**Background**

A hospital group moves blood and test samples between its sites by van, and traffic makes the journeys slow. It needs a hexacopter cargo delivery drone that a porter can make ready alone, and that flies chilled goods from one hospital yard to the next.

**Goals**

- Carry up to 8.4 kg, and hover for 10 minutes at that load.
- Hold at least 3.5 litres of goods. A full load of blood may warm by 3 K at most in half an hour at 50 °C.
- Let one person unfold or stow the aircraft in two minutes, and exchange the goods container, both without tools.
- If power or control fails, come down at 7 m/s or less with the rotors stopped. This must not depend on the flight controllers.

**Constraints**

- Take-off mass: 25 kg, the limit of the intended operating class.
- In flight, everything including the turning rotors stays inside a circle of 2.3 m.
- Stowed, it stands on a floor of 700 × 800 mm and is no taller than 750 mm, to fit a hospital lift beside a trolley.
- It touches down at up to 1.5 m/s fully loaded without lasting damage.
- It works outdoors from −20 to 50 °C, in rain.
- Volume: 50 a year.
- Cost: €12,000 for parts and assembly, and no more than €15,000 for tooling.
- The maker is a small machine shop with an assembly bench. It has no extraction for carbon dust, and two fitters do all the assembly.

The designer's answer:

**What 26 kg asks of the rotors**

The empty budget is 16.6 kg, which with 8.4 kg of load is exactly 25 kg. Carbon plates and tubes would come closer to it, but this shop can't cut them, and buying every piece ready cut works against the cost aim. I use aluminium. I estimate 17.6 kg empty, still to be weighed, so I size rotors, parachute, legs and power path for 26 kg.

Each rotor then lifts 26 × 9.81 / 6 = 42.5 N. With 608 mm propellers the ideal hover power is 1.97 kW. At an overall efficiency of about 0.56, the battery gives 3.55 kW. A 44.4 V, 16 Ah pack holds 710 Wh, and 85% of that lasts 10.2 minutes.

Propellers of 508 mm would need 608/508 times the power, or 4.25 kW, and stop at 8.5 minutes. Propellers of 660 mm would save 8% but need arms 55 mm longer to keep the gap between tips. Folded down, those arms would reach the ground, so the legs would grow too. I stay at 608 mm, with 63 mm between neighbouring tips.

At 4,000 rpm, 592 W per rotor is at most 1.41 N m; the motor is rated at 1.6 N m. At 6,000 rpm thrust and torque rise 2.25 times, to 96 N and 3.2 N m. That is the motor's peak rating, so full thrust is for seconds only. The drive is direct. Two 6900 bearings, 23 mm apart, carry a hollow 10 mm shaft.

**Arms that thrust holds open**

With fixed arms the aircraft would be 1.3 m across even with its blades folded, so they must fold. Arms that swing sideways would leave thrust bending the hinge across its pin, where any play shows at the rotor. Arms that fold down, with the pin 19 mm below the tube's axis, let thrust press the sleeve's end face on a solid stop. Full thrust gives 96 N × 0.46 m = 44 N m. Over 36.5 mm from pin to contact, that is 1.2 kN.

The latch therefore carries only the hanging arm and landing jolts. Its hook pulls in line with its own pivot, so load can't lift it. In flight the rubber ring that held the folded blades sits over the latch's tail and keeps it from being pressed.

A spring washer clamps the hinge's laminate bushes, which removes side play and brakes the fold. I estimate 3.2 N m of friction against 4.0 N m from the arm's weight, so a dropped arm sinks gently. This needs a test.

The arm is 30 × 1 mm 6061 tube. At the sleeve's mouth, 96 N × 404 mm on a section modulus of 639 mm³ gives 61 MPa.

**Folding blades**

The blades are bought in balanced pairs. At 6,000 rpm a 35 g blade with its centre about 0.14 m out pulls with 1.9 kN. A stepped stainless bush takes this in double shear between a milled hub and a 3 mm plate. A wave washer gives light friction, and spinning throws the blades open.

**A box made from flat parts**

A moulded hub would be light, but its tool would take most of the tooling money. Two 1.5 mm plates of 7075, 46 mm apart, need none. Hinge blocks, four side webs and two cross webs close them into a box. The plates are cut by laser. The webs are milled 6 mm thick for edge threads, then pocketed to a 1.2 mm skin.

The canopy is ASA formed over a male tool. Small brackets, clamps and the parachute canister are printed in PA12, which costs no tools at 50 a year.

**Coming down without control**

A 13.5 m² parachute, rated for 28 kg, sits over the hub's centre. A gas generator throws it out on a piston, which keeps the gas off the cloth. Its trigger has its own cell, and its own channel of the radio receiver. Fed through the flight controllers, the receiver would go dead with them, so the trigger's cell feeds it. A level fall could escape a tilt sensor, so the trigger senses free fall as well as tilt. It pulls all six throttle lines low behind the flight controllers, then fires. Either cross web's lug may have to take the whole opening shock, estimated at 1.5 kN. The web spans 224 mm, so it bends with 84 N m; on a section modulus of about 830 mm³ that is about 100 MPa, which 7075 bears easily, as it yields near 480.

**Standing high enough for the cargo**

Battery and goods hang under the hub on the centre line. The battery slides in from the front over a lip, and two straps hold it. The cold box hangs below on a sliding shoe, locked by one plunger. Its double polyethylene walls are rotationally moulded and filled with foam; the inside holds about 4.1 litres.

Four legs of 20 × 1 mm tube splay by 20°. At 1.5 m/s each must absorb 7.3 J. Bent to 480 MPa, a leg stores about that much, which 7075 allows and 6061 doesn't. The peak is then about 13 g. Foam feet and friction help, but I don't count on them.

**Power and leads**

Hover draws 80 A and full thrust 300 A. A distribution board with 350 A terminals feeds six 60 A fuses. The battery's anti-spark plug is the isolator. Each arm's leads pass through the hinge and tube. Folding takes 19 mm × π/2 = 30 mm of lead, so they lie snaked in the tube. The controllers sit in finned housings beside the motors, under the rotors.

**Assembly and service**

The fitters build the arms on the bench. They screw the webs and board to the floor plate, then add arms, legs and top plate. The upper avionics and the packed canister go on next, then canopy, tray, battery and box, and the propellers last, after the motor test. Four screws free the canopy. Once the bridle is unshackled, four more free the packed canister from the hatch over the distribution board; its firing lead then unplugs from below.

**Check against the brief**

The model that follows still lacks two changes that I name below: a carrier proved for hard landings, and an aircraft 1 kg lighter. The carrier's proof load, the parachute's opening height and the costing hold up its release.

- Load of 8.4 kg: missed. It weighs 82 N against a carrier proof load of 100 N, but full thrust raises it to about 185 N, and a hard landing at 13 g to about 1.07 kN. The proof load must rise above that, with the box's own weight counted in, before release. The printed shoe and latches, the rivets in the box's skin and the lid's hold on its washers have still to be worked out for it, and then tested.
- Hover of 10 minutes: 10.2 by estimate, without reserve; to be tested, above all in the cold. Cold cells give less charge, so the pack must start warm; the test must show how warm. At 50 °C, in thinner air, hover takes 6% more power and ends at 9.6: missed. Only with 1 kg taken off the aircraft, as below, does the estimate return to 10.2, still without reserve.
- Volume of 3.5 litres: met, about 4.1.
- Warming of 3 K: about 2 K by estimate; to be tested, as the hand holds thin the foam.
- Take-off at 25 kg: missed at full load, at about 26 kg. Inside that class the load is 7.4 kg at most. A box full of blood, about 4.3 kg, stays well below. The full load needs an aircraft 1 kg lighter. Carbon for the floor plate, tray and arm tubes, bought ready cut at a price still to be worked out, takes 1.2 g off each of their 590 cm³, or 0.7 kg; the top plate must cool the vision computer and the legs must bend, so the other 0.3 kg has still to be found elsewhere. Or would 7.4 kg do for the buyer?
- Flight circle of 2.3 m: met, 2.03 m.
- Stowed size: met, about 601 × 682 × 674 mm with the arms pushed fully down.
- Two minutes to unfold or stow: no tools needed; time to be tested.
- Container exchange without tools: met, by plunger and slide, while the arms are up; folded front arms block the box's way.
- Descent at 7 m/s: about 6.2 with a drag coefficient of 0.8, and 6.6 in the thinner air at 50 °C; to be tested, and the trigger with it, in a level fall and with the flight controllers unpowered. That the rotors stand still isn't shown: their drives are cut but not braked. If calculation shows that the airflow can keep them turning, they need a brake.
- Touchdown at 1.5 m/s: to be tested; the legs have almost no margin of their own, and each printed tray collar must take about 2 kN. Before that test I must calculate the collar's strength and a landing on one skid first, which may call for thicker leg walls.
- Rain and −20 to 50 °C: to be tested. The motors drain. The battery plug is in the open, so a rubber boot closes the 2 mm gap between it and the battery, and its leads are potted in.
- Volume of 50 a year: served by laser, mill and printing, with few dedicated tools. Whether two fitters can assemble about one a week must be timed on the first aircraft.
- Cost and tooling: not costed. Aluminium, flat plates and printed nylon serve them, but before release parts and assembly must be added up against €12,000, and the tools for canopy, box and lid against €15,000.

One battery and one distribution board feed all six rotors. The parachute can fire without them, but near the ground it opens too late, so this hazard stays open: the parachute's opening height must be measured, and the yard kept clear of people below it. Can the buyer keep it clear, or must the power path be doubled?

design.py (build123d, millimetres) builds the pieces and their assembly, and ends with product, the parts list, where each made piece names the folder of its shop programs. Its other words: bodies: what moves as one, the first standing still; joins: how the copies of a body hold; joints: a tree, each at 0 in the pose drawn; stops: copies that meet at the end of a range; springs: their two ends; cables: drawn only; order: each copy with the way it comes from, and how far; show: about six seconds of the product at work; carries: the load of its use; yearly: how many are made in a year; spec: the ratings, loads, sizes and flows of such a product; drives: what moves each axis; tools: tool points with their payload; balances: it walks, flies, swims or balances. Part 1 of 4:

FILE: design.py
"""Hexacopter cargo drone with umbrella-fold arms, a parachute and a cold box."""
from functools import cache
from math import copysign, cos, hypot, radians, sin, tan

from build123d import *


# Layout. An arm's own frame lies on its tube's axis above the pivot, with x outward.
ARM_Z = 550
ARM_LENGTH = 460  # pivot to rotor
SIDE_PIVOT = 141
CORNER_PIVOT = (94, 234)
CORNER_ANGLE = 57
TUBE_D, TUBE_WALL = 30, 1
TUBE_START, TUBE_END = 7, 488
CLAMP_BORE = TUBE_D + 0.1
COLLAR_D = 35  # everything that grips the tube
CLEAR_M3, CLEAR_M4, COUNTERSINK_M3, LEAD_IN, PIN_LEAD_IN = 3.4, 4.5, 6.8, 0.5, 0.3

# Hub
SHEET = 1.5
EDGE_BREAK = 0.3  # on both faces of the hub plates and the tray: outline, windows and lead holes
PLATE_X, PLATE_Y = 121, 232
PLATE_FACET, PLATE_EAR = -15, -9  # edges of the plates along a corner arm
WEB_X, WEB_T, WEB_SKIN, WEB_RIM, WEB_POST, WEB_CORNER, WEB_THREAD = 112, 6, 1.2, 2, 7, 3.2, 7.5
WEB_SPAN, WEB_BOSSES, WEB_WINDOWS = (26, 190), (66, 130), [(48, 24), (103, 32)]
CROSS_Y, CROSS_BOSSES, CROSS_WINDOWS, CROSS_END_PITCH = 77, (30, 70), [(14, 16), (50, 24), (90, 26)], 24
ANCHOR_R, ANCHOR_RISE, SHACKLE_D, SHACKLE_W, SHACKLE_L = 6.5, 7.5, 4, 16.6, 12
POST_Y, POST, POST_FLANGE, CANOPY_SCREW_Z = 156, (12, 8), 1.5, 538
INSERT_HOLE, INSERT_L = 4, 5
GROMMET_HOLE, GROMMET_BORE, GROMMET_D, GROMMET_LIP = 20, 15, 25, 2
BATTERY_LEAD_Y = 201
TOP_GROMMETS = [(x, y) for x in (-74, 74) for y in (-95, 95)]
HATCH = (140, 110)  # over the distribution board, under the parachute
ARMING_AT, ARMING_D, ARMING_THROW, ARMING_PIVOT, ARMED_LAMP_AT = (-30, 219), 6, 25, 6.9, (-30, 203)  # under the tail
CAMERA_AT, CAMERA_LENS = (30, -216), 14  # ahead of the battery and its tray
CAMERA_LENS_H = 1  # the lens ends inside the floor plate, clear of the battery that slides out under it

# Fold hinge and its latch
PIVOT_Z, PIVOT_D, KNUCKLE_R = -19, 5, 6
BLOCK_BACK, BLOCK_W, BLOCK_TOP, BLOCK_WALL, BLOCK_FRONT = -45, 46, 21, 8, 6
BLOCK_BOTTOM = PIVOT_Z - KNUCKLE_R
PIVOT_HEAD, PIVOT_THREAD, PIVOT_SPRING = (8, 6.5), 8, (3.1, 8, 0.6, 0.75)
PIVOT_KEY, KEY_SLOT_DEPTH = (3.5, 4.5), 5.2  # the key on the pin's head: how far it stands out
PIVOT_BUSH, PIVOT_FLANGE = (7, 7), (11, 1)
BLOCK_WINDOW = (-41, -12, -18, 14)
BLOCK_SCREWS = [(x, y) for x in (-17, -37) for y in (-19, 19)]
CHEEKS = (-COLLAR_D / 2 - PIVOT_FLANGE[1] - 0.3, COLLAR_D / 2 + PIVOT_FLANGE[1])  # the pivot pin draws the sleeve against the second
CABLE_BORE = 24
SLEEVE_END, SLEEVE_LUG, SLEEVE_SLIT, SLEEVE_BELLY = 56, 38, 39, -19.5
TOP_RIB, LUG_W, LUG_BOTTOM, PINCH_Z, SLIT = 20, 12, -27, -23, 1.5
SLEEVE_PINCH_X, LOCATE_X, LOCATE_HOLE = (43, 51), 16, 3.1
CUTTER_R, COLLAR_BLEND = 5.5, 6.5  # inside corners of the milled profiles
SLIT_SAW_R, SLIT_TOP = 25, -12
LATCH_Z, LATCH_X, LATCH_PIN, LATCH_BOSS = 23, 28, 4, 4.5
CATCH_PIN, DOWEL_GRIP = 5, 0.02  # the dowels' holes are reamed under size
SLEEVE_BACK = 0.15 - KNUCKLE_R  # parked, the arm hangs on its hook; this play lets the hook drop in, and thrust closes it
LEVER_W, LEVER_UNDER, LEVER_TOP, LEVER_END, LEVER_SWING = 12, 25.7, 30, 82, 11.35
SPRING_X, SPRING_D, SPRING_WIRE, SPRING_FREE, SPRING_SEATS = 49, 6, 0.6, 14.5, (16.5, 28)
FOLD, FOLD_PLAY = 90, -0.2

# Motor mount, controller and lamp
MOUNT_SPAN, MOUNT_TOP, MOUNT_W, WING = (438, 490), 24, 52, 5
MOUNT_LUG, MOUNT_PINCH_X = (450, 482), (456, 478)
MOUNT_POCKETS, MOUNT_LOCATE_X = [(442, 454), (458, 476)], 482
MOUNT_DRAIN, MOUNT_DRAIN_Z = 4, 5.5  # through both walls of each pocket, where they meet the tube
MOTOR_SCREWS = [(x, y) for x in (-13, 13) for y in (-21.5, 21.5)]
CAP_SCREWS, CAP_THREAD = [(y, 18) for y in (-10, 10)], 9
ESC_SPAN, ESC_W, ESC_TOP, ESC_WALL, ESC_ROOF = (351, 424), 40, 40, 1.5, 32.5
ESC_BASE = MOUNT_TOP - WING
FIN_PITCH, FIN_GAP, FIN_DEPTH, FINS, ESC_BEVEL = 9, 6.5, 6, 7, 4
ESC_LUG_X, ESC_LUG_Y, ESC_LUG_R, ESC_LUG_TOP = (372, 416), 23, 4, 28
ESC_BOARD, ESC_BOARD_Z, ESC_PEGS = (356, 416, -16, 16), 27.4, [(385, -16.4), (385, 16.4)]
TRANSISTOR_H, ESC_PAD = 2, (56, 27, 2)  # the gap pad as it is bought; the housing's roof squeezes it by a quarter
PHASE_Z, PHASE_PITCH, PHASE_D, PHASE_PLUG, PHASE_PLUG_X = 23.2, 5.5, 3.6, (14, 20.5, 8.2), 403  # 14 AWG
GLAND_W, GLAND_TOP = 20, 29
RISER_X, RISER_HOLE, RISER_BORE, RISER_FLANGE = 365, 20, 17.8, (22, 1)  # where the leads leave the tube; their XT60 plug passes
SADDLE_W, SADDLE_EAR = 10, 4
CAP_DEPTH, LENS_W, LENS_H, LENS_Z, LENS_T = 12, 13, 26, -8, 2
LAMP_W, LAMP_H, LAMP_Z, LAMP_LEAD, BOARD_T = 20, 36, -6, 12, 1.6

# Motor, measured from its mounting face
BASE_D, BASE_T, NOTCH_W, NOTCH_R = 58, 6, 15, 16
STATOR_D, STACK, STATOR_BORE, STATOR_Z, SLOTS, POLES = 62, 15, 27, 13.5, 24, 28
BEARING_BORE, BEARING_D, BEARING_W, BEARING_Z = 10, 22, 6, (3, 26)  # 6900
TOWER_TOP = BEARING_Z[1] + BEARING_W
STATOR_SEAT_TOP, TOWER_D = 22, 26.9  # the stator is tight below the upper bearing only, so it does not close that bearing's seat
BELL_D, RING_BORE, RING_SPAN, BELL_TOP, BOSS_D, BOSS_TOP = 70, 66.6, (8, 36), 38, 32, 40
PILOT_D, PILOT_H, SHAFT_BORE = 13, 2, 6
CIRCLIP_GROOVE, CIRCLIP_T, CIRCLIP_SPAN = 9.6, 1, (BEARING_Z[0] - 1.1, BEARING_Z[0])  # DIN 471, 10 x 1
AIR_HOLES, VENT_SPAN, VENTS = [(0, -22), (22, 0), (0, 22)], (18, 30.5), 6

# Propeller, 24 x 8.8 inch, measured from the bell's boss
BLADE_PIVOT, ROOT_R, ROOT_T, BUSH_D, WASHER_T = 22, 11, 7, 8, 1
HUB_T, HUB_BLOCK, HUB_BORE, TOP_PLATE_T = 7, (30, 21.6), 8, 3
WAVE_BORE, WAVE_D, WAVE_T, WAVE_H = 8.2, 14, 0.15, 0.6  # 1.1 high when free, so it presses with 25 N and sets the blade's friction
HUB_GAP = ROOT_T + 2 * WASHER_T + WAVE_H
BUSH_BORE, SPIGOT_D, SPIGOT_SEAT = 4.2, 6, 2
HUB_SCREWS = [(x, y) for x in (-10, 10) for y in (-6, 6)]
BLADE_ROWS = [  # distance from the pivot, leading edge, trailing edge, pitch angle, thickness, edge land, camber
    (16, 11, -11, 0, ROOT_T, ROOT_T, 0), (30, 12.5, -13.5, 8, 5.5, 3.3, 0.2), (50, 16, -23, 18, 4.4, 1.3, 1), (75, 18, -29, 20, 4.2, 1, 1.6),
    (110, 17.5, -28, 15, 3.8, 1, 1.6), (150, 15.5, -24, 11.7, 3.2, 1, 1.4), (195, 13, -18.5, 9.3, 2.7, 1, 1.1),
    (235, 10, -14, 7.9, 2.2, 1, 0.8), (262, 8, -11, 7.1, 1.9, 1, 0.6), (275, 5.5, -9, 6.8, 1.6, 1, 0.4), (282, 1, -7, 6.7, 1.3, 1, 0.2)]
CHORD_STEPS = [0, 0.04, 0.12, 0.3, 0.5, 0.75, 1]
HOLDER_X, HOLDER_T, HOLDER_TOP, HOLDER_WINDOW = 189, 8, 85, 32.7
HOLDER_SLIDE = HOLDER_X - SLEEVE_END

# Antennas under the corner arms
ANTENNA_SPAN, ANTENNA_Z, ANTENNA_D, ANTENNA_TIP, ANTENNA_SEAT = (245, 290), -32, 10, 376, 22
ANTENNA_BOX_W, ANTENNA_SCREWS, COAX_X, COAX_HOLE = 18, (271, 284), 255, 4

# Canopy
CANOPY_X, CANOPY_Y, CANOPY_FACET, CANOPY_DRAFT = 127, 241, -8, 3
CANOPY_WALL, CANOPY_SHEET, CANOPY_BLEND, SPINE_BLEND = 1.6, 2.5, 16, 10
EAVE_Z, ROOF_Z, ROOF_SLOPE, NOSE_Z, NOSE_SLOPE = 584, 614, 23, 578, 46
SPINE_X, SPINE_Z, SPINE_SLOPE, SPINE_FALL = 49, 638, 48, 7.5
CHUTE_HOLE, CHUTE_SEAL = 140, (601, 632)
NOTCH_SPAN, NOTCH_WIDE, NOTCH_TOP = (-26, 6), 48, 577

# Parachute
CHUTE_D, CHUTE_WALL, CHUTE_FLOOR, CHUTE_TOP, CHUTE_LID_D, CHUTE_LID_T = 136, 1.6, 3, 674, 138, 4
SEAL_WALL = 3
SEAL_D = CHUTE_D + 2 * SEAL_WALL
GENERATOR_D, GENERATOR_H, GENERATOR_NECK, WELL_D, WELL_DEPTH = 56, 18, 10, 108, 19
PISTON_H, PISTON_FLOOR, PISTON_WALL, PISTON_GAP = 20, 1.6, 1.2, 0.25
BARB, BARB_Z, LID_SKIRT, FINGER_PITCH, BRIDLE_W, BRIDLE_T = 0.4, 12, 16, 24.3, 12, 1

# Landing gear. A leg's own frame lies on its skid's axis, with z up the leg and x outward.
SKID_X, SKID_L, GEAR_D, GEAR_WALL, GEAR_HOLE = 283, 476, 20, 1, 4.2
FOOT_D, FOOT_BORE, FOOT_L = 35, 19, 86
LEG_Y, SPLAY, LEG_START = 100, 20, 12
SOCKET_D, SOCKET_FLANGE, SOCKET_T, SOCKET_L, SOCKET_FLOOR, SOCKET_BOLT = 27, (30, 46), 10, 36, 8, 26
SOCKET_SCREWS = [(x, y) for x in (-9, 9) for y in (-16, 16)]
TEE_D, TEE_L, TEE_H, TEE_BOLT, TEE_BORE = 26, 30, 32, 23, GEAR_D + 0.3
TRAY_Z, TRAY_T, TRAY_X, TRAY_Y, TRAY_WAIST, TRAY_END = 422, 3, 118, 196, 116, 78
TRAY_SCREWS = [(108, y) for y in (-7, 7)]
TRAY_CLAMP_Z, TRAY_CLAMP_D, TRAY_CLAMP_L, TRAY_PINCH_X, SHELF_T, CLAMP_SEAT = 428, 27, 22, 15.5, 8, 13.8

# Battery
BATTERY = (150, 380, 90)
STRAP_Y, STRAP_W, STRAP_T = 73, 25, 1.5
PLUG_RISE, PLUG_SOCKET = 29, (40, 16)  # in the battery's back
PAD, PAD_X, PAD_T = (16, 360), 62, 2
STOP, STOP_H, LIP_H, STOP_SCREW_X, STOP_PLAY = (44, 11), 14, 5.5, 14, 0.3

# Carrier and cold box
RAIL_X, RAIL_WEB, RAIL_LIP, RAIL_L, RAIL_BOTTOM, GROOVE, RAIL_FLARE = 76, 70, 63, 176, 402, (405, 417), (10, 2)
RAIL_SCREWS, RAIL_THREAD = [(73, y) for y in (-52, 52)], 9
PLUNGER_Z, PLUNGER_PIN, PLUNGER_THREAD, PLUNGER_TRAVEL = 411, 4, 15, 4
SHOE_FOOT = (156, 64)
SHOE_PLAY, SHOE_WALL, SHOE_NOSE, SHOE_TAPER, SHOE_POSTS = 0.5, 3, 20, (6, 4), [(x, y) for x in (-47, 47) for y in (-22, 22)]
SHOE_POST_D, SHOE_POST_HOLE, SHOE_POST_SHORT, SHOE_INSERT, SHOE_WASHER = 10, 10.5, 0.3, (4, 5, 8), (4.3, 30, 1.25)
HANDLE = (14, 9)
RIVET_D, RIVET_HOLE, RIVET_MANDREL, FLANGE_T = 4, 4.1, 2.45, 4  # the fittings are this thick under a rivet, and so is the shoe's sole
BOX, BOX_R, BOX_BOTTOM, BOX_RIM, BOX_DRAFT = (262, 186), 28, 162, 333, 2
BOX_SKIN, BOX_INSULATION, RIM_R = 2, 22, 4.5
GRIP_W, GRIP_DEPTH, GRIP_TOP = 76, 12, 304
SEAM, LID_TOP, LID_PANEL, LID_PANEL_DEPTH, LID_PLUG = 3.3, 381, (210, 128), 3, 10
LID_STEP_Z, LID_STEP = 357, 1.5
GASKET_T = 5
FITTING_X, BOX_PIVOT, BOX_PIN, FORK_GAP, FORK_W, BOX_SWING = 80, (BOX[1] / 2 + 8, 345), 3, 26, 36, 100
FORK_RIVET_Z, KEEPER_RIVET_Z, STRAP_RIVET_Z, FITTING_PITCH, KEEPER_Z = 364, 322, 316, 13, (311, 328)
HOOK_REACH, HOOK_SLOPE, LATCH_STEM, LATCH_TAB = (2.4, 5.5), 18, 5, (32, 10)
GAUGE, GAUGE_HOLE, GAUGE_Z = (50, 24), 18, 311
DISPLAY, DISPLAY_X = (28, 13), -4
PROBE_D, POUR_HOLE = 4, 12  # the thermometer's probe, and the hole for the lid's foam

# Boards and avionics
PDB, PDB_R, PDB_T, PDB_HOLES, STANDOFF = (84, 136), 3, 3, [(x, y) for x in (-37, 37) for y in (-62, 62)], 10
ARM_SOCKET_X, ARM_SOCKET_PITCH, BUS_X, OUTLET_AT = 34.6, 24, 10.5, (28, -43)
PILOT_SPOTS, CUT_OFF_AT = [(0, -63), (0, -44)], (0, 34)
TERMINAL_AT, TERMINAL_W, TERMINAL_H, TERMINAL_PINS, TERMINAL_PITCH, TERMINAL_HOLE, LUG_T = (13, 48), 16, 10, 6, 2.54, 1.5, 2
DECK, DECK_Y, DECK_HOLES = (108, 112), -146, [(x, y) for x in (-49, 49) for y in (-50, 50)]
RECEIVER, RECEIVER_AT = (52, 36, 13), (80, -160)  # on the top plate, with only the plastic canopy over it
COAX_SOCKET, COAX_PLUG, COAX_PITCH, COAX_RISE = (2.4, 3.4), (3.5, 9), 20, 5  # MMCX; the plug passes the hole in the arm tube
COMPUTER_Y, COMPUTER_HOLES, SPREADER, THERMAL_PAD = 156, [(x, y) for x in (-43, 43) for y in (-29, 29)], (70, 46), 1

# Sizes that follow from the above
FLOOR_Z = ARM_Z + BLOCK_BOTTOM  # top of the floor plate, rim of the canopy
TOP_Z = ARM_Z + BLOCK_TOP  # underside of the top plate
HUB_H = TOP_Z - FLOOR_Z
PDB_Z = FLOOR_Z + STANDOFF
DECK_Z = TOP_Z + SHEET + STANDOFF
SKID_Z = FOOT_D / 2
LEG_TOP = (FLOOR_Z - SHEET - SKID_Z) / cos(radians(SPLAY))  # along the leg, to the floor plate
SOCKET_X = SKID_X - LEG_TOP * sin(radians(SPLAY))
TRAY_CLAMP_X = SKID_X - (TRAY_CLAMP_Z - SKID_Z) * tan(radians(SPLAY))
TRAY_TOP = TRAY_Z + TRAY_T
BATTERY_Z = TRAY_TOP + PAD_T
LID_Z = BOX_RIM + SEAM
RIVET_GRIP = FLANGE_T + BOX_SKIN + 0.15  # the skin comes out of the mould a little thick
SHOE_Z = LID_TOP - LID_PANEL_DEPTH
LID_UNDER = LID_Z - LID_PLUG
SHOE_POST_END = LID_UNDER + SHOE_POST_SHORT
CX, CY = CORNER_PIVOT
ARM_ROOTS = [(SIDE_PIVOT, 0, 0), (CX, CY, CORNER_ANGLE), (-CX, CY, 180 - CORNER_ANGLE), (-SIDE_PIVOT, 0, 180), (-CX, -CY, 180 + CORNER_ANGLE), (CX, -CY, -CORNER_ANGLE)]
ARMS = [Location((x, y, ARM_Z), (0, 0, angle)) for x, y, angle in ARM_ROOTS]
CORNER_ARMS = (1, 2, 4, 5)
LEG_SPOTS = [(1, -LEG_Y), (1, LEG_Y), (-1, -LEG_Y), (-1, LEG_Y)]
WEB_SCREWS = (WEB_SPAN[0] + WEB_POST / 2, *WEB_BOSSES, WEB_SPAN[1] - WEB_POST / 2)
SIDE_WEB_SPOTS = [(sx * (WEB_X + WEB_T / 2), sy * y) for sx in (-1, 1) for sy in (-1, 1) for y in WEB_SCREWS]
CANISTER_SPOTS, CROSS_WEB_SPOTS = ([(sx * x, sy * CROSS_Y) for sx in (-1, 1) for sy in (-1, 1)] for x in CROSS_BOSSES)
CROSS_END_Z = [(HUB_H + s * CROSS_END_PITCH) / 2 for s in (-1, 1)]
STOP_Y = BATTERY[1] / 2 + STOP_PLAY + STOP[1] / 2
STOP_SPOTS = [(sx * STOP_SCREW_X, sy * STOP_Y) for sy in (-1, 1) for sx in (-1, 1)]
LEG_BOLTS = (TEE_BOLT, (TRAY_CLAMP_Z - SKID_Z) / cos(radians(SPLAY)), LEG_TOP - SOCKET_BOLT)
CHUTE_BORE = CHUTE_D / 2 - CHUTE_WALL
UP = (Align.CENTER, Align.CENTER, Align.MIN)
DOWN = (Align.CENTER, Align.CENTER, Align.MAX)
ALONG_X, ALONG_Y = (0, 90, 0), (90, 0, 0)


def middle(span):
    return sum(span) / 2


def length(span):
    return span[1] - span[0]


def window(x0, x1, y0, y1, radius=0):
    """A rectangle between two corners."""
    with BuildSketch(mode=Mode.PRIVATE) as flat:
        with Locations(((x0 + x1) / 2, (y0 + y1) / 2)):
            if radius:
                RectangleRounded(abs(x1 - x0), abs(y1 - y0), radius)
            else:
                Rectangle(abs(x1 - x0), abs(y1 - y0))
    return flat.sketch


def lead_in_hole(d, depth, size=LEAD_IN):
    """A bore with a chamfered mouth, sunk from the current place."""
    CounterSinkHole(d / 2, d / 2 + size, depth, counter_sink_angle=90)


def both_sides(half):
    """A closed outline from its right half, listed from the bottom up."""
    return [*half, *((-x, y) for x, y in reversed(half))]


def hub_plan(half_width, half_length, facet):
    """The hub's long octagon, whose corners stand square to the corner arms."""
    c, s = cos(radians(CORNER_ANGLE)), sin(radians(CORNER_ANGLE))
    reach = CX * c + CY * s + facet
    nose, side = (reach - half_length * s) / c, (reach - half_width * c) / s
    return both_sides([(nose, -half_length), (half_width, -side), (half_width, side), (nose, half_length)])


def arm_spots():
    return [Location((x, y, 0), (0, 0, angle)) for x, y, angle in ARM_ROOTS]


# Hub


def hub_plate_blank():
    """What both hub plates share: outline, ears, and the holes for the screws of blocks and webs."""
    with BuildSketch(mode=Mode.PRIVATE) as flat:
        Polygon(*hub_plan(PLATE_X, PLATE_Y, PLATE_FACET), align=None)
        with Locations(*arm_spots()):
            with Locations((PLATE_EAR - 15, 0)):
                Rectangle(30, BLOCK_W)
        fillet(flat.vertices(), 2)
        with Locations(*arm_spots()):
            with Locations(*BLOCK_SCREWS):
                Circle(CLEAR_M3 / 2, mode=Mode.SUBTRACT)
        with Locations(*SIDE_WEB_SPOTS, *CANISTER_SPOTS, *CROSS_WEB_SPOTS):
            Circle(CLEAR_M3 / 2, mode=Mode.SUBTRACT)
    return flat.sketch


def make_floor_plate():
    with BuildPart() as plate:
        with BuildSketch():
            add(hub_plate_blank())
            with Locations(*[(side * SOCKET_X + x, leg_y + y) for side, leg_y in LEG_SPOTS for x, y in SOCKET_SCREWS]):
                Circle(CLEAR_M4 / 2, mode=Mode.SUBTRACT)
            with Locations(*PDB_HOLES):
                Circle(CLEAR_M3 / 2, mode=Mode.SUBTRACT)
            with Locations((0, BATTERY_LEAD_Y)):
                Circle(GROMMET_HOLE / 2, mode=Mode.SUBTRACT)
            with Locations(CAMERA_AT):
                Circle(CAMERA_LENS / 2 + 0.5, mode=Mode.SUBTRACT)
            with Locations(ARMING_AT):
                Circle(ARMING_D / 2 + 0.1, mode=Mode.SUBTRACT)
            with Locations(ARMED_LAMP_AT):
                Circle(2.6, mode=Mode.SUBTRACT)
        extrude(amount=SHEET)
    return plate.part


def make_top_plate():
    """Its rear half is left whole: it is the vision computer's heat sink."""
    with BuildPart() as plate:
        with BuildSketch():
            add(hub_plate_blank())
            with Locations(*[(x, DECK_Y + y) for x, y in DECK_HOLES], *[(x, COMPUTER_Y + y) for x, y in COMPUTER_HOLES]):
                Circle(CLEAR_M3 / 2, mode=Mode.SUBTRACT)
            with Locations(*TOP_GROMMETS):
                Circle(GROMMET_HOLE / 2, mode=Mode.SUBTRACT)
            with GridLocations(0, 2 * CROSS_Y, 1, 2):  # for the bridle's anchors
                RectangleRounded(2 * (ANCHOR_R + WEB_CORNER) + 1, WEB_T + 1, 1, mode=Mode.SUBTRACT)
            RectangleRounded(*HATCH, 20, mode=Mode.SUBTRACT)
            with Locations((0, DECK_Y)):  # lightens it, and passes the receiver's antenna leads
                RectangleRounded(76, 84, 12, mode=Mode.SUBTRACT)
        extrude(amount=SHEET)
    return plate.part


def web_pocket(start, end, bosses):
    """Leaves a web its rims, and on them a boss for each screw."""
    with BuildSketch(mode=Mode.PRIVATE) as flat:
        add(window(start, end, WEB_RIM, HUB_H - WEB_RIM))
        with Locations(*[(x, y) for x in bosses for y in (0, HUB_H)]):
            SlotOverall(2 * WEB_POST, WEB_T, rotation=90, mode=Mode.SUBTRACT)
        offset(amount=-WEB_CORNER)  # and back again, which rounds its corners for the cutter
        offset(amount=WEB_CORNER)
    return flat.sketch


def web_threads(places):
    """M3 in both long edges of a web."""
    with BuildPart(mode=Mode.PRIVATE) as holes:
        with Locations(*[(x, y, WEB_T / 2) for x in places for y in (0, HUB_H)]):
            Cylinder(1.5, 2 * WEB_THREAD, rotation=ALONG_Y)
    return holes.part


def make_side_web():
    """Screwed to both plates and to a cross web, it closes the hub to a box. It lies flat here, x along the hub, and fits either way up."""
    with BuildPart() as web:
        with BuildSketch():
            add(window(*WEB_SPAN, 0, HUB_H))
            for x, d in WEB_WINDOWS:
                with Locations((x, HUB_H / 2)):
                    Circle(d / 2, mode=Mode.SUBTRACT)
            with Locations(*[(CROSS_Y, y) for y in CROSS_END_Z]):
                Circle(CLEAR_M3 / 2, mode=Mode.SUBTRACT)
            with Locations((POST_Y, CANOPY_SCREW_Z - FLOOR_Z), (POST_Y, TOP_Z - CANOPY_SCREW_Z)):
                SlotOverall(*smaller(POST, -0.15), mode=Mode.SUBTRACT)
        extrude(amount=WEB_T)
        with BuildSketch(Plane.XY.offset(WEB_SKIN)):
            add(web_pocket(WEB_SPAN[0] + WEB_POST, WEB_SPAN[1] - WEB_POST, WEB_BOSSES))
        extrude(amount=WEB_T, mode=Mode.SUBTRACT)
        add(web_threads(WEB_SCREWS), mode=Mode.SUBTRACT)
    return web.part


def make_cross_web():
    """A beam from side web to side web, by the legs. Its lug anchors one leg of the bridle, and bears the whole opening shock of 1.5 kN alone."""
    with BuildPart() as web:
        with BuildSketch() as flat:
            add(window(-WEB_X, WEB_X, 0, HUB_H))
            with Locations((0, HUB_H)):
                SlotCenterToCenter(2 * ANCHOR_RISE, 2 * ANCHOR_R, rotation=90)
            fillet([v for v in flat.vertices() if abs(v.Y - HUB_H) < 0.01 and abs(v.X) < WEB_X - 1], WEB_CORNER)
            with Locations((0, HUB_H + ANCHOR_RISE)):
                Circle(SHACKLE_D / 2 + 0.1, mode=Mode.SUBTRACT)
            for x, d in CROSS_WINDOWS:  # for the leads
                with Locations((-x, HUB_H / 2), (x, HUB_H / 2)):
                    Circle(d / 2, mode=Mode.SUBTRACT)
        extrude(amount=WEB_T)
        with BuildSketch(Plane.XY.offset(WEB_SKIN)):
            add(web_pocket(WEB_POST / 2, WEB_X - WEB_POST, CROSS_BOSSES))
            mirror(about=Plane.YZ)
        extrude(amount=WEB_T, mode=Mode.SUBTRACT)
        add(web_threads([s * x for s in (-1, 1) for x in CROSS_BOSSES]), mode=Mode.SUBTRACT)
        with Locations(*[(s * WEB_X, y, WEB_T / 2) for s in (-1, 1) for y in CROSS_END_Z]):
            Cylinder(1.5, 2 * WEB_THREAD, rotation=ALONG_X, mode=Mode.SUBTRACT)
    return web.part


def canopy_screw_seat(depth=0):
    """On the canopy's right wall, depth under its outer face, with z pointing out."""
    x = CANOPY_X - (CANOPY_SCREW_Z - FLOOR_Z) * tan(radians(CANOPY_DRAFT))
    return Location((x, 0, CANOPY_SCREW_Z), (0, 90 - CANOPY_DRAFT, 0)) * Pos(0, 0, -depth)


def make_canopy_post():
    """Passes through a side web from inside, and carries an insert for a canopy screw."""
    seat = Pos(0, 0, -CANOPY_SCREW_Z) * canopy_screw_seat(CANOPY_WALL + 0.2)
    with BuildPart() as post:
        with BuildSketch(Plane.YZ.offset(WEB_X)):
            SlotOverall(*POST)
        extrude(amount=CANOPY_X - WEB_X)
        split(bisect_by=Plane(seat), keep=Keep.BOTTOM)
        with BuildSketch(Plane.YZ.offset(WEB_X)):
            SlotOverall(*smaller(POST, -3))
        extrude(amount=-POST_FLANGE)
        with Locations(seat):
            Cylinder(INSERT_HOLE / 2, 8.5, align=DOWN, mode=Mode.SUBTRACT)
    return post.part


def facet(point, slope, heading):
    """A plane through point that falls by slope toward heading."""
    s, h = radians(slope), radians(heading)
    return Plane(point, z_dir=(sin(s) * cos(h), sin(s) * sin(h), cos(s)))


def nose_facets():
    """The slopes over the nose, the tail and the four corner arms."""
    lean = (NOSE_Z - FLOOR_Z) * tan(radians(CANOPY_DRAFT))
    ends = [facet((0, s * (CANOPY_Y - lean), NOSE_Z), NOSE_SLOPE, s * 90) for s in (-1, 1)]
    return ends + [facet((ARMS[k] * Pos(CANOPY_FACET - lean, 0, NOSE_Z - ARM_Z)).position, NOSE_SLOPE, ARM_ROOTS[k][2]) for k in CORNER_ARMS]


@cache
def canopy_body(inset):
    """The canopy as a solid, inset under its outer skin and running on below the rim."""
    below = 40
    spread = below * tan(radians(CANOPY_DRAFT)) - CANOPY_BLEND / cos(radians(CANOPY_DRAFT))
    eave_x = CANOPY_X - (EAVE_Z - FLOOR_Z) * tan(radians(CANOPY_DRAFT))
    with BuildPart(mode=Mode.PRIVATE) as dome:
        with BuildSketch(Plane.XY.offset(FLOOR_Z - below)):
            Polygon(*hub_plan(CANOPY_X + spread, CANOPY_Y + spread, CANOPY_FACET + spread), align=None)
        extrude(amount=ROOF_Z - CANOPY_BLEND - FLOOR_Z + below, taper=CANOPY_DRAFT)
        for plane in (facet((eave_x, 0, EAVE_Z), ROOF_SLOPE, 0), facet((-eave_x, 0, EAVE_Z), ROOF_SLOPE, 180), *nose_facets()):
            split(bisect_by=plane.offset(-CANOPY_BLEND), keep=Keep.BOTTOM)
        offset(amount=CANOPY_BLEND - inset, kind=Kind.ARC)
    with BuildPart(mode=Mode.PRIVATE) as spine:
        with Locations((0, 0, EAVE_Z + 8)):
            Box(2 * CANOPY_X, 2 * CANOPY_Y, 70, align=UP)
        sides = [facet((s * SPINE_X, 0, SPINE_Z), SPINE_SLOPE, 90 - s * 90) for s in (-1, 1)]
        tops = [facet((0, 0, SPINE_Z), SPINE_FALL, s * 90) for s in (-1, 1)]
        for plane in (*sides, *tops, *(p.offset(-3) for p in nose_facets())):
            split(bisect_by=plane.offset(-SPINE_BLEND), keep=Keep.BOTTOM)
        offset(amount=SPINE_BLEND - inset, kind=Kind.ARC)
    with BuildPart(mode=Mode.PRIVATE) as body:
        add([dome.part, spine.part])
    return body.part


def make_canopy():
    with BuildPart() as canopy:
        add(canopy_body(0))
        add(canopy_body(CANOPY_WALL), mode=Mode.SUBTRACT)
        split(bisect_by=Plane.XY.offset(FLOOR_Z), keep=Keep.TOP)
        with Locations((0, 0, ROOF_Z)):
            Cylinder(CHUTE_HOLE / 2, 70, mode=Mode.SUBTRACT)
        with Locations(*arm_spots()), Locations((middle(NOTCH_SPAN), 0, NOTCH_TOP)):
            Box(length(NOTCH_SPAN), NOTCH_WIDE, 60, align=DOWN, mode=Mode.SUBTRACT)
        with Locations(*canopy_screw_places()):
            Cylinder(CLEAR_M4 / 2, 10, mode=Mode.SUBTRACT)  # wide, as the plastic grows in the sun
    return canopy.part


def post_places():
    return [Rot(0, 0, turn) * Pos(0, y, 0) for turn in (0, 180) for y in (-POST_Y, POST_Y)]


def canopy_screw_places(depth=0):
    return [place * canopy_screw_seat(depth) for place in post_places()]


# Fold hinge


def make_hinge_block():
    with BuildPart() as block:
        with BuildSketch(Plane.XZ) as side:
            add(window(BLOCK_BACK, 0, BLOCK_BOTTOM, BLOCK_TOP))
            with Locations((0, (PIVOT_Z + LATCH_Z) / 2)):
                SlotCenterToCenter(LATCH_Z - PIVOT_Z, 2 * KNUCKLE_R, rotation=90)
            add(window(-KNUCKLE_R, 0, 0, LATCH_Z + KNUCKLE_R))
            fillet(side.vertices().group_by(Axis.Y)[-1].sort_by(Axis.X)[0], 1.5)
            add(window(*BLOCK_WINDOW, CUTTER_R), mode=Mode.SUBTRACT)
            with Locations((0, PIVOT_Z)):
                Circle(PIVOT_D / 2, mode=Mode.SUBTRACT)
        extrude(amount=BLOCK_W / 2, both=True)
        with Locations(Plane.XZ.offset(BLOCK_W / 2)):
            with Locations((0, LATCH_Z)):
                lead_in_hole(CATCH_PIN - DOWEL_GRIP, BLOCK_W, PIN_LEAD_IN)
        with BuildSketch(Plane.XZ.offset(BLOCK_W / 2)):  # takes the pivot pin's head with its key
            with Locations((-PIVOT_KEY[0] / 2, PIVOT_Z)):
                SlotCenterToCenter(PIVOT_KEY[0], PIVOT_HEAD[0])
        extrude(amount=-KEY_SLOT_DEPTH, mode=Mode.SUBTRACT)
        chamfer(block.edges(Select.LAST).group_by(Axis.Y)[0], PIN_LEAD_IN)
        with BuildSketch():
            add(window(-KNUCKLE_R, 2 * KNUCKLE_R, *CHEEKS))  # between the cheeks; its floor is the stop face
            add(window(BLOCK_BACK - 1, -KNUCKLE_R - BLOCK_FRONT, BLOCK_WALL - BLOCK_W / 2, BLOCK_W / 2 - BLOCK_WALL))
        extrude(amount=40, both=True, mode=Mode.SUBTRACT)
        Cylinder(CABLE_BORE / 2, 40, rotation=ALONG_X, mode=Mode.SUBTRACT)
        chamfer([e for e in block.edges().filter_by(GeomType.CIRCLE) if abs(e.radius - CABLE_BORE / 2) < 0.01], LEAD_IN)  # spares the leads
        with Locations(*BLOCK_SCREWS):
            Cylinder(1.5, 60, mode=Mode.SUBTRACT)
    return block.part


def collar_section(top_w, top_z, wing_w=0):
    """Across a milled tube clamp: the ring, a rib on top, the pinch lug below, and wings at the top if any."""
    with BuildSketch(mode=Mode.PRIVATE) as flat:
        Circle(COLLAR_D / 2)
        add(window(-top_w / 2, top_w / 2, 0, top_z))
        add(window(-LUG_W / 2, LUG_W / 2, LUG_BOTTOM, 0))
        fillet([v for v in flat.vertices() if abs(hypot(v.X, v.Y) - COLLAR_D / 2) < 0.01 and abs(v.Y) > 1], COLLAR_BLEND)
        if wing_w:
            add(window(-wing_w / 2, wing_w / 2, top_z - WING, top_z))
    return flat.sketch


def pinch_holes(places):
    """Across a pinch lug: clear on the -y side, M3 on the other."""
    with BuildPart(mode=Mode.PRIVATE) as holes:
        with Locations(*[(x, 0, PINCH_Z) for x in places]):
            Cylinder(1.5, LUG_W + 2, rotation=ALONG_Y)
            Cylinder(CLEAR_M3 / 2, LUG_W, rotation=ALONG_Y, align=UP)
    return holes.part


def make_arm_sleeve():
    r = COLLAR_D / 2
    with BuildPart() as sleeve:
        with BuildSketch(Plane.YZ):
            add(collar_section(TOP_RIB, LATCH_Z + LATCH_BOSS))
        extrude(amount=SLEEVE_END)
        Box(2 * KNUCKLE_R, COLLAR_D, 2 * -LUG_BOTTOM)
        with BuildSketch(Plane.XZ) as side:
            Polygon((SLEEVE_BACK, BLOCK_BOTTOM), (KNUCKLE_R, BLOCK_BOTTOM), (KNUCKLE_R, SLEEVE_BELLY), (SLEEVE_LUG, SLEEVE_BELLY), (SLEEVE_LUG, LUG_BOTTOM), (SLEEVE_END, LUG_BOTTOM),
                    (SLEEVE_END, r), (LATCH_X + LATCH_BOSS, r), (LATCH_X + LATCH_BOSS, LATCH_Z), (LATCH_X - LATCH_BOSS, LATCH_Z), (LATCH_X - LATCH_BOSS, r), (SLEEVE_BACK, r), align=None)
            fillet([v for v in side.vertices() if v.X < 0 and v.Y < 0], KNUCKLE_R)
            fillet([v for v in side.vertices() if round(v.Y, 2) in (r, SLEEVE_BELLY) and 0 < v.X < SLEEVE_END], CUTTER_R - 0.2)
            with Locations((LATCH_X, LATCH_Z)):
                Circle(LATCH_BOSS)
            with Locations((0, PIVOT_Z)):
                Circle(PIVOT_BUSH[0] / 2, mode=Mode.SUBTRACT)
        extrude(amount=r + 1, both=True, mode=Mode.INTERSECT)
        with Locations(Plane.XZ.offset(TOP_RIB / 2)), Locations((LATCH_X, LATCH_Z)):
            lead_in_hole(LATCH_PIN - DOWEL_GRIP, TOP_RIB + 1, PIN_LEAD_IN)
        with Locations((LATCH_X, 0, r)):
            Box(30, LEVER_W + 0.2, 20, align=UP, mode=Mode.SUBTRACT)  # the fork for the latch
        with Locations((TUBE_START, 0, 0)):
            Cylinder(CLAMP_BORE / 2, 60, rotation=ALONG_X, align=UP, mode=Mode.SUBTRACT)
        Cylinder(CABLE_BORE / 2, 20, rotation=ALONG_X, mode=Mode.SUBTRACT)
        mouths = sleeve.edges().filter_by(GeomType.CIRCLE).filter_by(lambda e: e.is_closed and e.radius > 10).sort_by(Axis.X)
        chamfer([mouths[0], mouths[-1]], LEAD_IN)
        with BuildSketch(Plane.XZ):  # the slit runs out on the saw's radius
            with Locations((SLEEVE_SLIT + SLEEVE_END / 2, SLIT_TOP - SLIT_SAW_R)):
                SlotCenterToCenter(SLEEVE_END, 2 * SLIT_SAW_R)
        extrude(amount=SLIT / 2, both=True, mode=Mode.SUBTRACT)
        add(pinch_holes(SLEEVE_PINCH_X), mode=Mode.SUBTRACT)
        with Locations((SPRING_X, 0, SPRING_SEATS[0])):
            Cylinder(SPRING_D / 2 + 0.25, 5, align=UP, mode=Mode.SUBTRACT)
        with Locations((LOCATE_X, 0, -r)):
            Cylinder(1.5, 10, mode=Mode.SUBTRACT)
    return sleeve.part


def make_pivot_bush():
    """Bearing and brake lining in one, pressed into the sleeve."""
    (outside, long), (flange, thick) = PIVOT_BUSH, PIVOT_FLANGE
    bore, tight, end = PIVOT_D / 2 + 0.015, outside / 2 + 0.025, thick - long
    with BuildPart() as bush:
        with BuildSketch(Plane.XZ):
            Polygon((bore, end), (tight - 0.4, end), (tight, end + 0.7), (tight, 0), (flange / 2, 0), (flange / 2, thick - 0.4), (flange / 2 - 0.4, thick), (bore, thick), align=None)
        revolve(axis=Axis.Z)
    return bush.part


def make_pivot_pin():
    """Its head slides in the first cheek, keyed against turning, and bears on a bush at z = 0. The screw in its tip pulls through a spring washer,
    which takes out all side play and brakes the fold: let go, an arm sinks and comes to rest short of its stop."""
    run, head, top, tip = PIVOT_D / 2 - 0.02, PIVOT_HEAD[0] / 2 - 0.02, PIVOT_HEAD[1], 0.7 - CHEEKS[1] - BLOCK_W / 2
    with BuildPart() as pin:
        with BuildSketch(Plane.XZ):
            Polygon((0, top), (0, tip), (run - PIN_LEAD_IN, tip), (run, tip + PIN_LEAD_IN), (run, 0), (head, 0), (head, top - 0.4), (head - 0.4, top), align=None)
        revolve(axis=Axis.Z)
        with BuildSketch():
            with Locations((PIVOT_KEY[0] / 2, 0)):
                SlotCenterToCenter(PIVOT_KEY[0], 2 * head)
        extrude(amount=PIVOT_KEY[1])
        with Locations((0, 0, tip)):
            Cylinder(1.5, PIVOT_THREAD, align=UP, mode=Mode.SUBTRACT)
    return pin.part


def make_latch_lever():
    """A rocker: its hook drops behind the catch pin, its foot rests on the sleeve, the thumb presses its tail. The catch pin pulls in line with its pivot, so no load lifts it."""
    hook = -CATCH_PIN / 2 - 0.02
    with BuildPart() as lever:
        with BuildSketch(Plane.XZ) as side:
            Polygon((-7, LEVER_TOP), (-7, 25.5), (hook - 0.6, 20.3), (hook, 20.3), (hook, LEVER_UNDER), (9, LEVER_UNDER), (11, COLLAR_D / 2), (15, COLLAR_D / 2), (17, LEVER_UNDER),
                    (LEVER_END, LEVER_UNDER), (LEVER_END, LEVER_UNDER + 2), (LEVER_END - 24, LEVER_TOP), align=None)
            with Locations((LATCH_X, LATCH_Z)):
                Circle(LATCH_BOSS)
            fillet([v for v in side.vertices() if abs(v.Y - LEVER_UNDER) < 0.01 and v.X < LEVER_END - 1], 1.7)
            fillet([v for v in side.vertices() if abs(v.Y - LEVER_TOP) < 0.01 and v.X < 0], 2)
            with Locations((LATCH_X, LATCH_Z)):
                Circle(LATCH_PIN / 2 + 0.025, mode=Mode.SUBTRACT)
        extrude(amount=LEVER_W / 2, both=True)
        with Locations((SPRING_X, 0, SPRING_SEATS[1])):
            Cylinder(SPRING_D / 2 + 0.5, 5, align=DOWN, mode=Mode.SUBTRACT)
    return lever.part


def make_latch_spring():
    with BuildPart() as spring:
        with BuildSketch():
            Circle(SPRING_D / 2)
            Circle(SPRING_D / 2 - SPRING_WIRE, mode=Mode.SUBTRACT)
        extrude(amount=length(SPRING_SEATS))
    return spring.part


# Arm and pod


def make_arm_tube():
    with BuildPart() as tube:
        with BuildSketch(Plane.YZ.offset(TUBE_START)):
            Circle(TUBE_D / 2)
            Circle(TUBE_D / 2 - TUBE_WALL, mode=Mode.SUBTRACT)
        extrude(amount=TUBE_END - TUBE_START)
        with Locations((RISER_X, 0, 0)):
            Cylinder(RISER_HOLE / 2, TUBE_D, align=UP, mode=Mode.SUBTRACT)
        with Locations((COAX_X, 0, 0)):  # a drain on the side arms
            Cylinder(COAX_HOLE / 2, TUBE_D, align=DOWN, mode=Mode.SUBTRACT)
        with Locations((LOCATE_X, 0, 0)):
            Cylinder(LOCATE_HOLE / 2, TUBE_D, align=DOWN, mode=Mode.SUBTRACT)
        with Locations((MOUNT_LOCATE_X, 0, 0)):
            Cylinder(LOCATE_HOLE / 2, TUBE_D, align=UP, mode=Mode.SUBTRACT)
    return tube.part


def make_motor_mount():
    r = COLLAR_D / 2
    with BuildPart() as mount:
        with BuildSketch(Plane.YZ.offset(MOUNT_SPAN[0])):
            add(collar_section(COLLAR_D, MOUNT_TOP, MOUNT_W))
            Circle(CLAMP_BORE / 2, mode=Mode.SUBTRACT)
        extrude(amount=length(MOUNT_SPAN))
        chamfer(mount.edges().filter_by(GeomType.CIRCLE).filter_by(lambda e: e.is_closed).sort_by(Axis.X)[0], LEAD_IN)
        with Locations((middle(MOUNT_SPAN), 0, 0)):
            Box(length(MOUNT_SPAN), SLIT, -LUG_BOTTOM, align=DOWN, mode=Mode.SUBTRACT)
        with BuildSketch(Plane.XZ):
            add(window(MOUNT_SPAN[0] - 20, MOUNT_LUG[0], LUG_BOTTOM - 20, -r, CUTTER_R))
            add(window(MOUNT_LUG[1], MOUNT_SPAN[1] + 20, LUG_BOTTOM - 20, -r, CUTTER_R))
        extrude(amount=r, both=True, mode=Mode.SUBTRACT)
        with BuildSketch(Plane.XY.offset(MOUNT_TOP)):
            for span in MOUNT_POCKETS:  # they lighten it and drain the motor; the ring stays whole over the pinch screws
                add(window(*span, -14.5, 14.5, CUTTER_R))
        extrude(amount=-MOUNT_TOP, mode=Mode.SUBTRACT)
        with Locations(*[(middle(span), 0, MOUNT_DRAIN_Z) for span in MOUNT_POCKETS]):
            Cylinder(MOUNT_DRAIN / 2, MOUNT_W, rotation=ALONG_Y, mode=Mode.SUBTRACT)
        with Locations((MOUNT_LOCATE_X, 0, 0)):  # a screw into the tube's hole sets the rotor's axis
            Cylinder(1.5, MOUNT_TOP, align=UP, mode=Mode.SUBTRACT)
        with Locations(*[(ARM_LENGTH + x, y, MOUNT_TOP - WING / 2) for x, y in MOTOR_SCREWS]):
            Cylinder(CLEAR_M3 / 2, WING, mode=Mode.SUBTRACT)
        with Locations(*[(MOUNT_SPAN[1], y, z) for y, z in CAP_SCREWS]):
            Cylinder(1.5, 2 * CAP_THREAD, rotation=ALONG_X, mode=Mode.SUBTRACT)
        add(pinch_holes(MOUNT_PINCH_X), mode=Mode.SUBTRACT)
    return mount.part


def esc_lugs():
    return [(x, s * ESC_LUG_Y) for x in ESC_LUG_X for s in (-1, 1)]


def esc_plan():
    """The controller's footprint with its four screw lugs."""
    with BuildSketch(mode=Mode.PRIVATE) as flat:
        add(window(*ESC_SPAN, -ESC_W / 2, ESC_W / 2, 1))
        with Locations(*[(x, 0) for x in ESC_LUG_X]):
            SlotCenterToCenter(2 * ESC_LUG_Y, 2 * ESC_LUG_R, rotation=90)
        fillet([v for v in flat.vertices() if abs(abs(v.Y) - ESC_W / 2) < 0.01 and ESC_SPAN[0] + 2 < v.X < ESC_SPAN[1] - 2], 2.2)
    return flat.sketch


def make_controller_housing():
    with BuildPart() as housing:
        with BuildSketch(Plane.XY.offset(ESC_BASE)):
            add(window(*ESC_SPAN, -ESC_W / 2, ESC_W / 2, 1))
        extrude(amount=ESC_TOP - ESC_BASE)
        with BuildSketch(Plane.XZ):
            Polygon((ESC_SPAN[0], ESC_TOP - ESC_BEVEL), (ESC_SPAN[0] + ESC_BEVEL, ESC_TOP), (ESC_SPAN[0], ESC_TOP), align=None)
            with Locations((middle(ESC_SPAN) + 2, ESC_TOP)), GridLocations(FIN_PITCH, 0, FINS, 1):
                Rectangle(FIN_GAP, 2 * FIN_DEPTH)
        extrude(amount=ESC_W, both=True, mode=Mode.SUBTRACT)
        with BuildSketch(Plane.XY.offset(ESC_BASE)):
            add(esc_plan())
        extrude(amount=ESC_LUG_TOP - ESC_BASE)
        with BuildSketch(Plane.XY.offset(ESC_BASE)):
            add(window(ESC_SPAN[0] + ESC_WALL, ESC_SPAN[1] - ESC_WALL, ESC_WALL - ESC_W / 2, ESC_W / 2 - ESC_WALL, 4.5))
        extrude(amount=ESC_ROOF - ESC_BASE, mode=Mode.SUBTRACT)
        with Locations(*[(x, y, ESC_BASE) for x, y in esc_lugs()]):
            Cylinder(1.5, ESC_LUG_TOP - ESC_BASE, align=UP, mode=Mode.SUBTRACT)
        with Locations((ESC_SPAN[1], 0, ESC_BASE)):
            Box(10, GLAND_W, GLAND_TOP - ESC_BASE, align=UP, mode=Mode.SUBTRACT)
    return housing.part


def make_lead_gland():
    """A cradle that holds the controller against the housing's roof. Its nose fills the housing's notch, and the phase wires snap into it from below."""
    (x0, x1, y0, y1), inset = ESC_BOARD, ESC_WALL + 0.3
    with BuildPart() as gland:
        with BuildSketch(Plane.XY.offset(ESC_BASE)):
            add(window(ESC_SPAN[0] + inset, ESC_SPAN[1] - inset, inset - ESC_W / 2, ESC_W / 2 - inset, 4.3))
            add(window(x1, ESC_SPAN[1], 0.2 - GLAND_W / 2, GLAND_W / 2 - 0.2))
            add(window(x0 + 1, ESC_SPAN[1] - 4, y0 + 1.4, y1 - 1.4, 3), mode=Mode.SUBTRACT)
        extrude(amount=GLAND_TOP - 0.1 - ESC_BASE)
        with BuildSketch(Plane.XY.offset(ESC_BOARD_Z)):
            add(window(x0 - 0.2, x1 + 0.2, y0 - 0.2, y1 + 0.2, 3))
        extrude(amount=5, mode=Mode.SUBTRACT)
        with Locations((RISER_X, 0, ESC_BASE)):  # holds the riser bush down
            Cylinder(RISER_FLANGE[0] / 2 + 0.3, RISER_FLANGE[1] + 0.1, align=UP, mode=Mode.SUBTRACT)
        with Locations(*[(x, y, ESC_BASE) for x, y in ESC_PEGS]):
            Cylinder(1.3, SHEET, align=DOWN)
        with BuildSketch(Plane.YZ.offset(x1)):
            with Locations((0, PHASE_Z)), GridLocations(PHASE_PITCH, 0, 3, 1):
                Circle(PHASE_D / 2 + 0.2)
                Rectangle(2.6, 6, align=(Align.CENTER, Align.MAX))
        extrude(amount=10, mode=Mode.SUBTRACT)
    return gland.part


def make_riser_bush():
    """Drops through the controller's floor and the saddle into the tube, and keeps the leads off all three edges. Its flange lies on z = 0."""
    bore, outside, (flange, thick), end = RISER_BORE / 2, RISER_HOLE / 2 - 0.15, RISER_FLANGE, -9.5
    with BuildPart() as bush:
        with BuildSketch(Plane.XZ) as section:
            Polygon((bore, end), (outside, end), (outside, 0), (flange / 2, 0), (flange / 2, thick), (bore, thick), align=None)
            fillet([v for v in section.vertices() if v.Y == end or v.X == bore], 0.4)
        revolve(axis=Axis.Z)
    return bush.part


def make_controller_floor():
    """Closes the housing; its fork goes under the mount's wings, on the motor's screws."""
    with BuildPart() as floor:
        with BuildSketch() as flat:
            add(esc_plan())
            add(window(ESC_LUG_X[1], ARM_LENGTH + 20, -ESC_LUG_Y - ESC_LUG_R, ESC_LUG_Y + ESC_LUG_R))
            add(window(MOUNT_SPAN[0] - 1, ARM_LENGTH + 30, -COLLAR_D / 2 - 0.3, COLLAR_D / 2 + 0.3, 1), mode=Mode.SUBTRACT)
            fillet(flat.vertices().group_by(Axis.X)[-1], 2)
            with Locations(*esc_lugs(), *[(ARM_LENGTH + x, y) for x, y in MOTOR_SCREWS]):
                Circle(CLEAR_M3 / 2, mode=Mode.SUBTRACT)
            with Locations((RISER_X, 0)):
                Circle(RISER_HOLE / 2, mode=Mode.SUBTRACT)
            with Locations(*ESC_PEGS):
                Circle(1.5, mode=Mode.SUBTRACT)
        extrude(amount=SHEET)
    return floor.part


def make_controller_saddle():
    top, x = ESC_BASE - SHEET, ESC_LUG_X[0]
    with BuildPart() as saddle:
        with Locations((x, 0, 0)):
            Cylinder(COLLAR_D / 2 - 0.2, SADDLE_W, rotation=ALONG_X)
        with BuildSketch(Plane.XY.offset(top)):
            with Locations((x, 0)):
                SlotCenterToCenter(2 * ESC_LUG_Y, SADDLE_W, rotation=90)
        extrude(amount=-SADDLE_EAR)
        with BuildSketch(Plane.XY.offset(top)):
            add(window(ESC_SPAN[0] + 1, x + SADDLE_W / 2, -13, 13, 2))
        extrude(amount=-9)
        with Locations((x, 0, 0)):
            Cylinder(TUBE_D / 2 + 0.15, 80, rotation=ALONG_X, mode=Mode.SUBTRACT)
        chamfer(saddle.edges().filter_by(GeomType.CIRCLE).filter_by(lambda e: e.is_closed).sort_by(Axis.X)[-1], LEAD_IN)
        with Locations((RISER_X, 0, top)):
            Cylinder(RISER_HOLE / 2 + 0.1, 20, mode=Mode.SUBTRACT)
        with Locations((x, -ESC_LUG_Y, top), (x, ESC_LUG_Y, top)):
            Cylinder(CLEAR_M3 / 2, 20, mode=Mode.SUBTRACT)
    return saddle.part

def make_speed_controller():
    """A bought board: transistors on top, capacitors below."""
    with BuildPart() as board:
        with BuildSketch(Plane.XY.offset(ESC_BOARD_Z)):
            add(window(*ESC_BOARD, 3))
        extrude(amount=BOARD_T)
        with Locations((middle(ESC_SPAN), 0, ESC_BOARD_Z + BOARD_T)):
            with GridLocations(9, 13, 6, 2):
                Box(6, 9, TRANSISTOR_H, align=UP)
        with Locations((385, 0, ESC_BOARD_Z - 3.7)), GridLocations(0, 9, 1, 3):
            Cylinder(4, 16, rotation=ALONG_X)
        with BuildSketch(Plane.YZ.offset(PHASE_PLUG_X)):  # the MR60 socket for the phases
            add(window(-PHASE_PLUG[1] / 2, PHASE_PLUG[1] / 2, PHASE_Z - PHASE_PLUG[2] / 2, ESC_BOARD_Z))
        extrude(amount=-8)
        with Locations((PHASE_PLUG_X, 0, PHASE_Z)):
            Box(14, PHASE_PLUG[1] - 2, PHASE_PLUG[2] - 2)
    return board.part


def make_controller_pad():
    """A soft gap pad that leads the transistors' heat into the housing, and holds the board down in its cradle."""
    with BuildPart() as pad:
        Box(*ESC_PAD, align=UP)
    return pad.part


def make_phase_plug():
    """MR60, on the motor's three wires."""
    long, wide, high = PHASE_PLUG
    with BuildPart() as plug:
        with Locations((long / 2, 0, 0)):
            Box(long, wide, high)
        chamfer(plug.edges().filter_by(Axis.X).group_by(Axis.Y)[-1], 1)
        Box(14.4, wide - 2.06, high - 2.06, mode=Mode.SUBTRACT)
    return plug.part


def cap_outline(shrink):
    with BuildSketch(mode=Mode.PRIVATE) as flat:
        Polygon(*both_sides([(12 - shrink, -29 + shrink), (19 - shrink, -12), (19 - shrink, 6), (15 - shrink, 30 - shrink)]), align=None)
        fillet(flat.vertices(), 7 - shrink / 2)
    return flat.sketch


def make_lamp_cap():
    """Its back lies on z = 0; y is up on the aircraft."""
    with BuildPart() as cap:
        for z, shrink in ((0, 0), (6, 0), (10, 1.5), (CAP_DEPTH, 3.5)):
            with BuildSketch(Plane.XY.offset(z)):
                add(cap_outline(shrink))
        loft(ruled=True)
        with Locations((0, LAMP_Z, 0)):
            Box(LAMP_W + 0.4, LAMP_H + 0.4, BOARD_T + 0.1, align=UP, mode=Mode.SUBTRACT)
            Box(LAMP_W - 2, LAMP_H - 4, 7, align=UP, mode=Mode.SUBTRACT)
        with Locations((0, LENS_Z, CAP_DEPTH)):
            Box(LENS_W - 3, LENS_H - 3, 7, align=DOWN, mode=Mode.SUBTRACT)
        with BuildSketch(Plane.XY.offset(CAP_DEPTH)):
            with Locations((0, LENS_Z)):
                RectangleRounded(LENS_W + 0.3, LENS_H + 0.3, 2.15)
        extrude(amount=-LENS_T, mode=Mode.SUBTRACT)
        with Locations(*[(y, z, CAP_DEPTH) for y, z in CAP_SCREWS]):
            CounterBoreHole(CLEAR_M3 / 2, 3.1, CAP_DEPTH - 5)
    return cap.part


def make_lamp_lens():
    with BuildPart() as lens:
        with BuildSketch():
            RectangleRounded(LENS_W, LENS_H, 2)
        extrude(amount=LENS_T)
    return lens.part


def make_lamp_board():
    with BuildPart() as board:
        Box(LAMP_W, LAMP_H, BOARD_T, align=UP)
    return board.part


def make_blade_holder():
    """Keeps both folded blades in its window. For flight it slides inboard onto the latch's tail, which it then keeps from being pressed. y is up."""
    with BuildPart() as holder:
        with BuildSketch() as flat:
            Polygon(*both_sides([(18.5, -18.5), (18.5, 4), (16, 20), (16, 46), (37, 69), (37, HOLDER_TOP)]), align=None)
            fillet([v for v in flat.vertices() if 0 < v.Y < HOLDER_TOP - 1], 3)
            fillet(flat.vertices().group_by(Axis.Y)[-1], 8)
            fillet(flat.vertices().group_by(Axis.Y)[0], 18)
            Circle(TUBE_D / 2 - 0.4, mode=Mode.SUBTRACT)  # stretched over the tube
            with BuildSketch(mode=Mode.SUBTRACT) as opening:
                Polygon(*both_sides([(13, 50), (HOLDER_WINDOW, 71), (HOLDER_WINDOW, HOLDER_TOP - 4.5)]), align=None)
                fillet(opening.vertices(), 2)
            with Locations((0, 29.3), (0, 41.6)):
                RectangleRounded(20, 8.6, 3, mode=Mode.SUBTRACT)
        extrude(amount=HOLDER_T)
    return holder.part


def make_antenna_clamp():
    x, bottom = middle(ANTENNA_SPAN), ANTENNA_Z - 9
    with BuildPart() as clamp:
        with Locations((x, 0, 0)):
            Cylinder(COLLAR_D / 2 + 0.5, length(ANTENNA_SPAN), rotation=ALONG_X)
        with BuildSketch(Plane.YZ.offset(ANTENNA_SPAN[0])):
            add(window(-ANTENNA_BOX_W / 2, ANTENNA_BOX_W / 2, bottom, 0, 3))
        extrude(amount=length(ANTENNA_SPAN))
        with Locations((x, 0, 0)):
            Cylinder(CLAMP_BORE / 2, 50, rotation=ALONG_X, mode=Mode.SUBTRACT)
            with GridLocations(0, COLLAR_D, 1, 2):
                Box(23, 12, 16, mode=Mode.SUBTRACT)  # side windows
            Box(50, SLIT, 50, align=DOWN, mode=Mode.SUBTRACT)
        with Locations((ANTENNA_SPAN[1], 0, ANTENNA_Z)):
            Cylinder(ANTENNA_D / 2 + 0.05, 2 * ANTENNA_SEAT, rotation=ALONG_X, mode=Mode.SUBTRACT)
        with BuildSketch(Plane.XZ):  # room for the coaxial lead
            add(window(COAX_X - 4, COAX_X + 10, ANTENNA_Z - 3, -10))
            add(window(COAX_X, ANTENNA_SPAN[1] - ANTENNA_SEAT, ANTENNA_Z - 3, ANTENNA_Z + 3))
            add(window(ANTENNA_SPAN[0] - 1, COAX_X, -17, -10))  # slides over the grommet
        extrude(amount=3.6, both=True, mode=Mode.SUBTRACT)
        with Locations(*[(at, 0, PINCH_Z + 1) for at in ANTENNA_SCREWS]):
            Cylinder(1.15, ANTENNA_BOX_W, rotation=ALONG_Y, mode=Mode.SUBTRACT)
            Cylinder(1.6, ANTENNA_BOX_W / 2, rotation=ALONG_Y, align=UP, mode=Mode.SUBTRACT)
    return clamp.part


def make_antenna():
    reach = ANTENNA_TIP - ANTENNA_SPAN[1] + ANTENNA_SEAT
    with BuildPart() as antenna:
        with BuildSketch(Plane.XZ):
            Polygon((0, 0), (ANTENNA_D / 2, 0), (ANTENNA_D / 2, ANTENNA_SEAT + 6), (3.8, ANTENNA_SEAT + 14), (3, reach - 1), (2, reach), (0, reach), align=None)
        revolve(axis=Axis.Z)
    return antenna.part


# Motor


def make_motor_base():
    seat, tight, lower, upper = STATOR_BORE / 2 + 0.02, BEARING_D / 2 - 0.005, BEARING_Z[0] + BEARING_W, BEARING_Z[1]
    with BuildPart() as base:
        with BuildSketch(Plane.XZ):
            Polygon((tight + 0.4, 0), (BASE_D / 2, 0), (BASE_D / 2, BASE_T), (15.5, BASE_T), (15.5, STATOR_Z), (seat, STATOR_Z), (seat, STATOR_SEAT_TOP),
                    (TOWER_D / 2, STATOR_SEAT_TOP + 0.25), (TOWER_D / 2, TOWER_TOP - 0.5), (TOWER_D / 2 - 0.5, TOWER_TOP),
                    (tight + 0.4, TOWER_TOP), (tight, TOWER_TOP - 0.4), (tight, upper), (9.5, upper), (9.5, lower), (tight, lower), (tight, 0.4), align=None)
        revolve(axis=Axis.Z)
        with BuildSketch():
            add(window(-BASE_D, -NOTCH_R, -NOTCH_W / 2, NOTCH_W / 2, 3.5))  # for the phase wires
            with Locations(*MOTOR_SCREWS):
                Circle(1.5)
            with Locations(*AIR_HOLES):
                Circle(4.5)  # air and drain holes
        extrude(amount=BASE_T, mode=Mode.SUBTRACT)
    return base.part


def make_stator():
    with BuildPart() as stator:
        with BuildSketch(Plane.XY.offset(STATOR_Z)):
            Circle(STATOR_D / 2)
            Circle(STATOR_BORE / 2, mode=Mode.SUBTRACT)
        extrude(amount=STACK)
        chamfer(stator.edges().filter_by(GeomType.CIRCLE).sort_by(SortBy.RADIUS)[:2], 0.3)
        with BuildSketch(Plane.XY.offset(STATOR_Z - 3)):  # the coils stand out above and below
            Circle(STATOR_D / 2 - 1.5)
            Circle(18, mode=Mode.SUBTRACT)
        extrude(amount=STACK + 6)
        with PolarLocations(25, SLOTS, 180 / SLOTS):
            Box(15, 1.2, 70, mode=Mode.SUBTRACT)
    return stator.part


def make_magnet_ring():
    with BuildPart() as ring:
        with BuildSketch(Plane.XY.offset(STATOR_Z)):
            Circle(RING_BORE / 2 + 0.5)
            Circle(STATOR_D / 2 + 0.35, mode=Mode.SUBTRACT)
            with PolarLocations(STATOR_D / 2, POLES):
                Rectangle(8, 1.2, mode=Mode.SUBTRACT)
        extrude(amount=STACK)
        with BuildSketch(Plane.XY.offset(RING_SPAN[0])):
            Circle(BELL_D / 2)
            Circle(RING_BORE / 2, mode=Mode.SUBTRACT)
        extrude(amount=length(RING_SPAN))
        chamfer(ring.edges().group_by(Axis.Z)[-1], 0.3)
    return ring.part
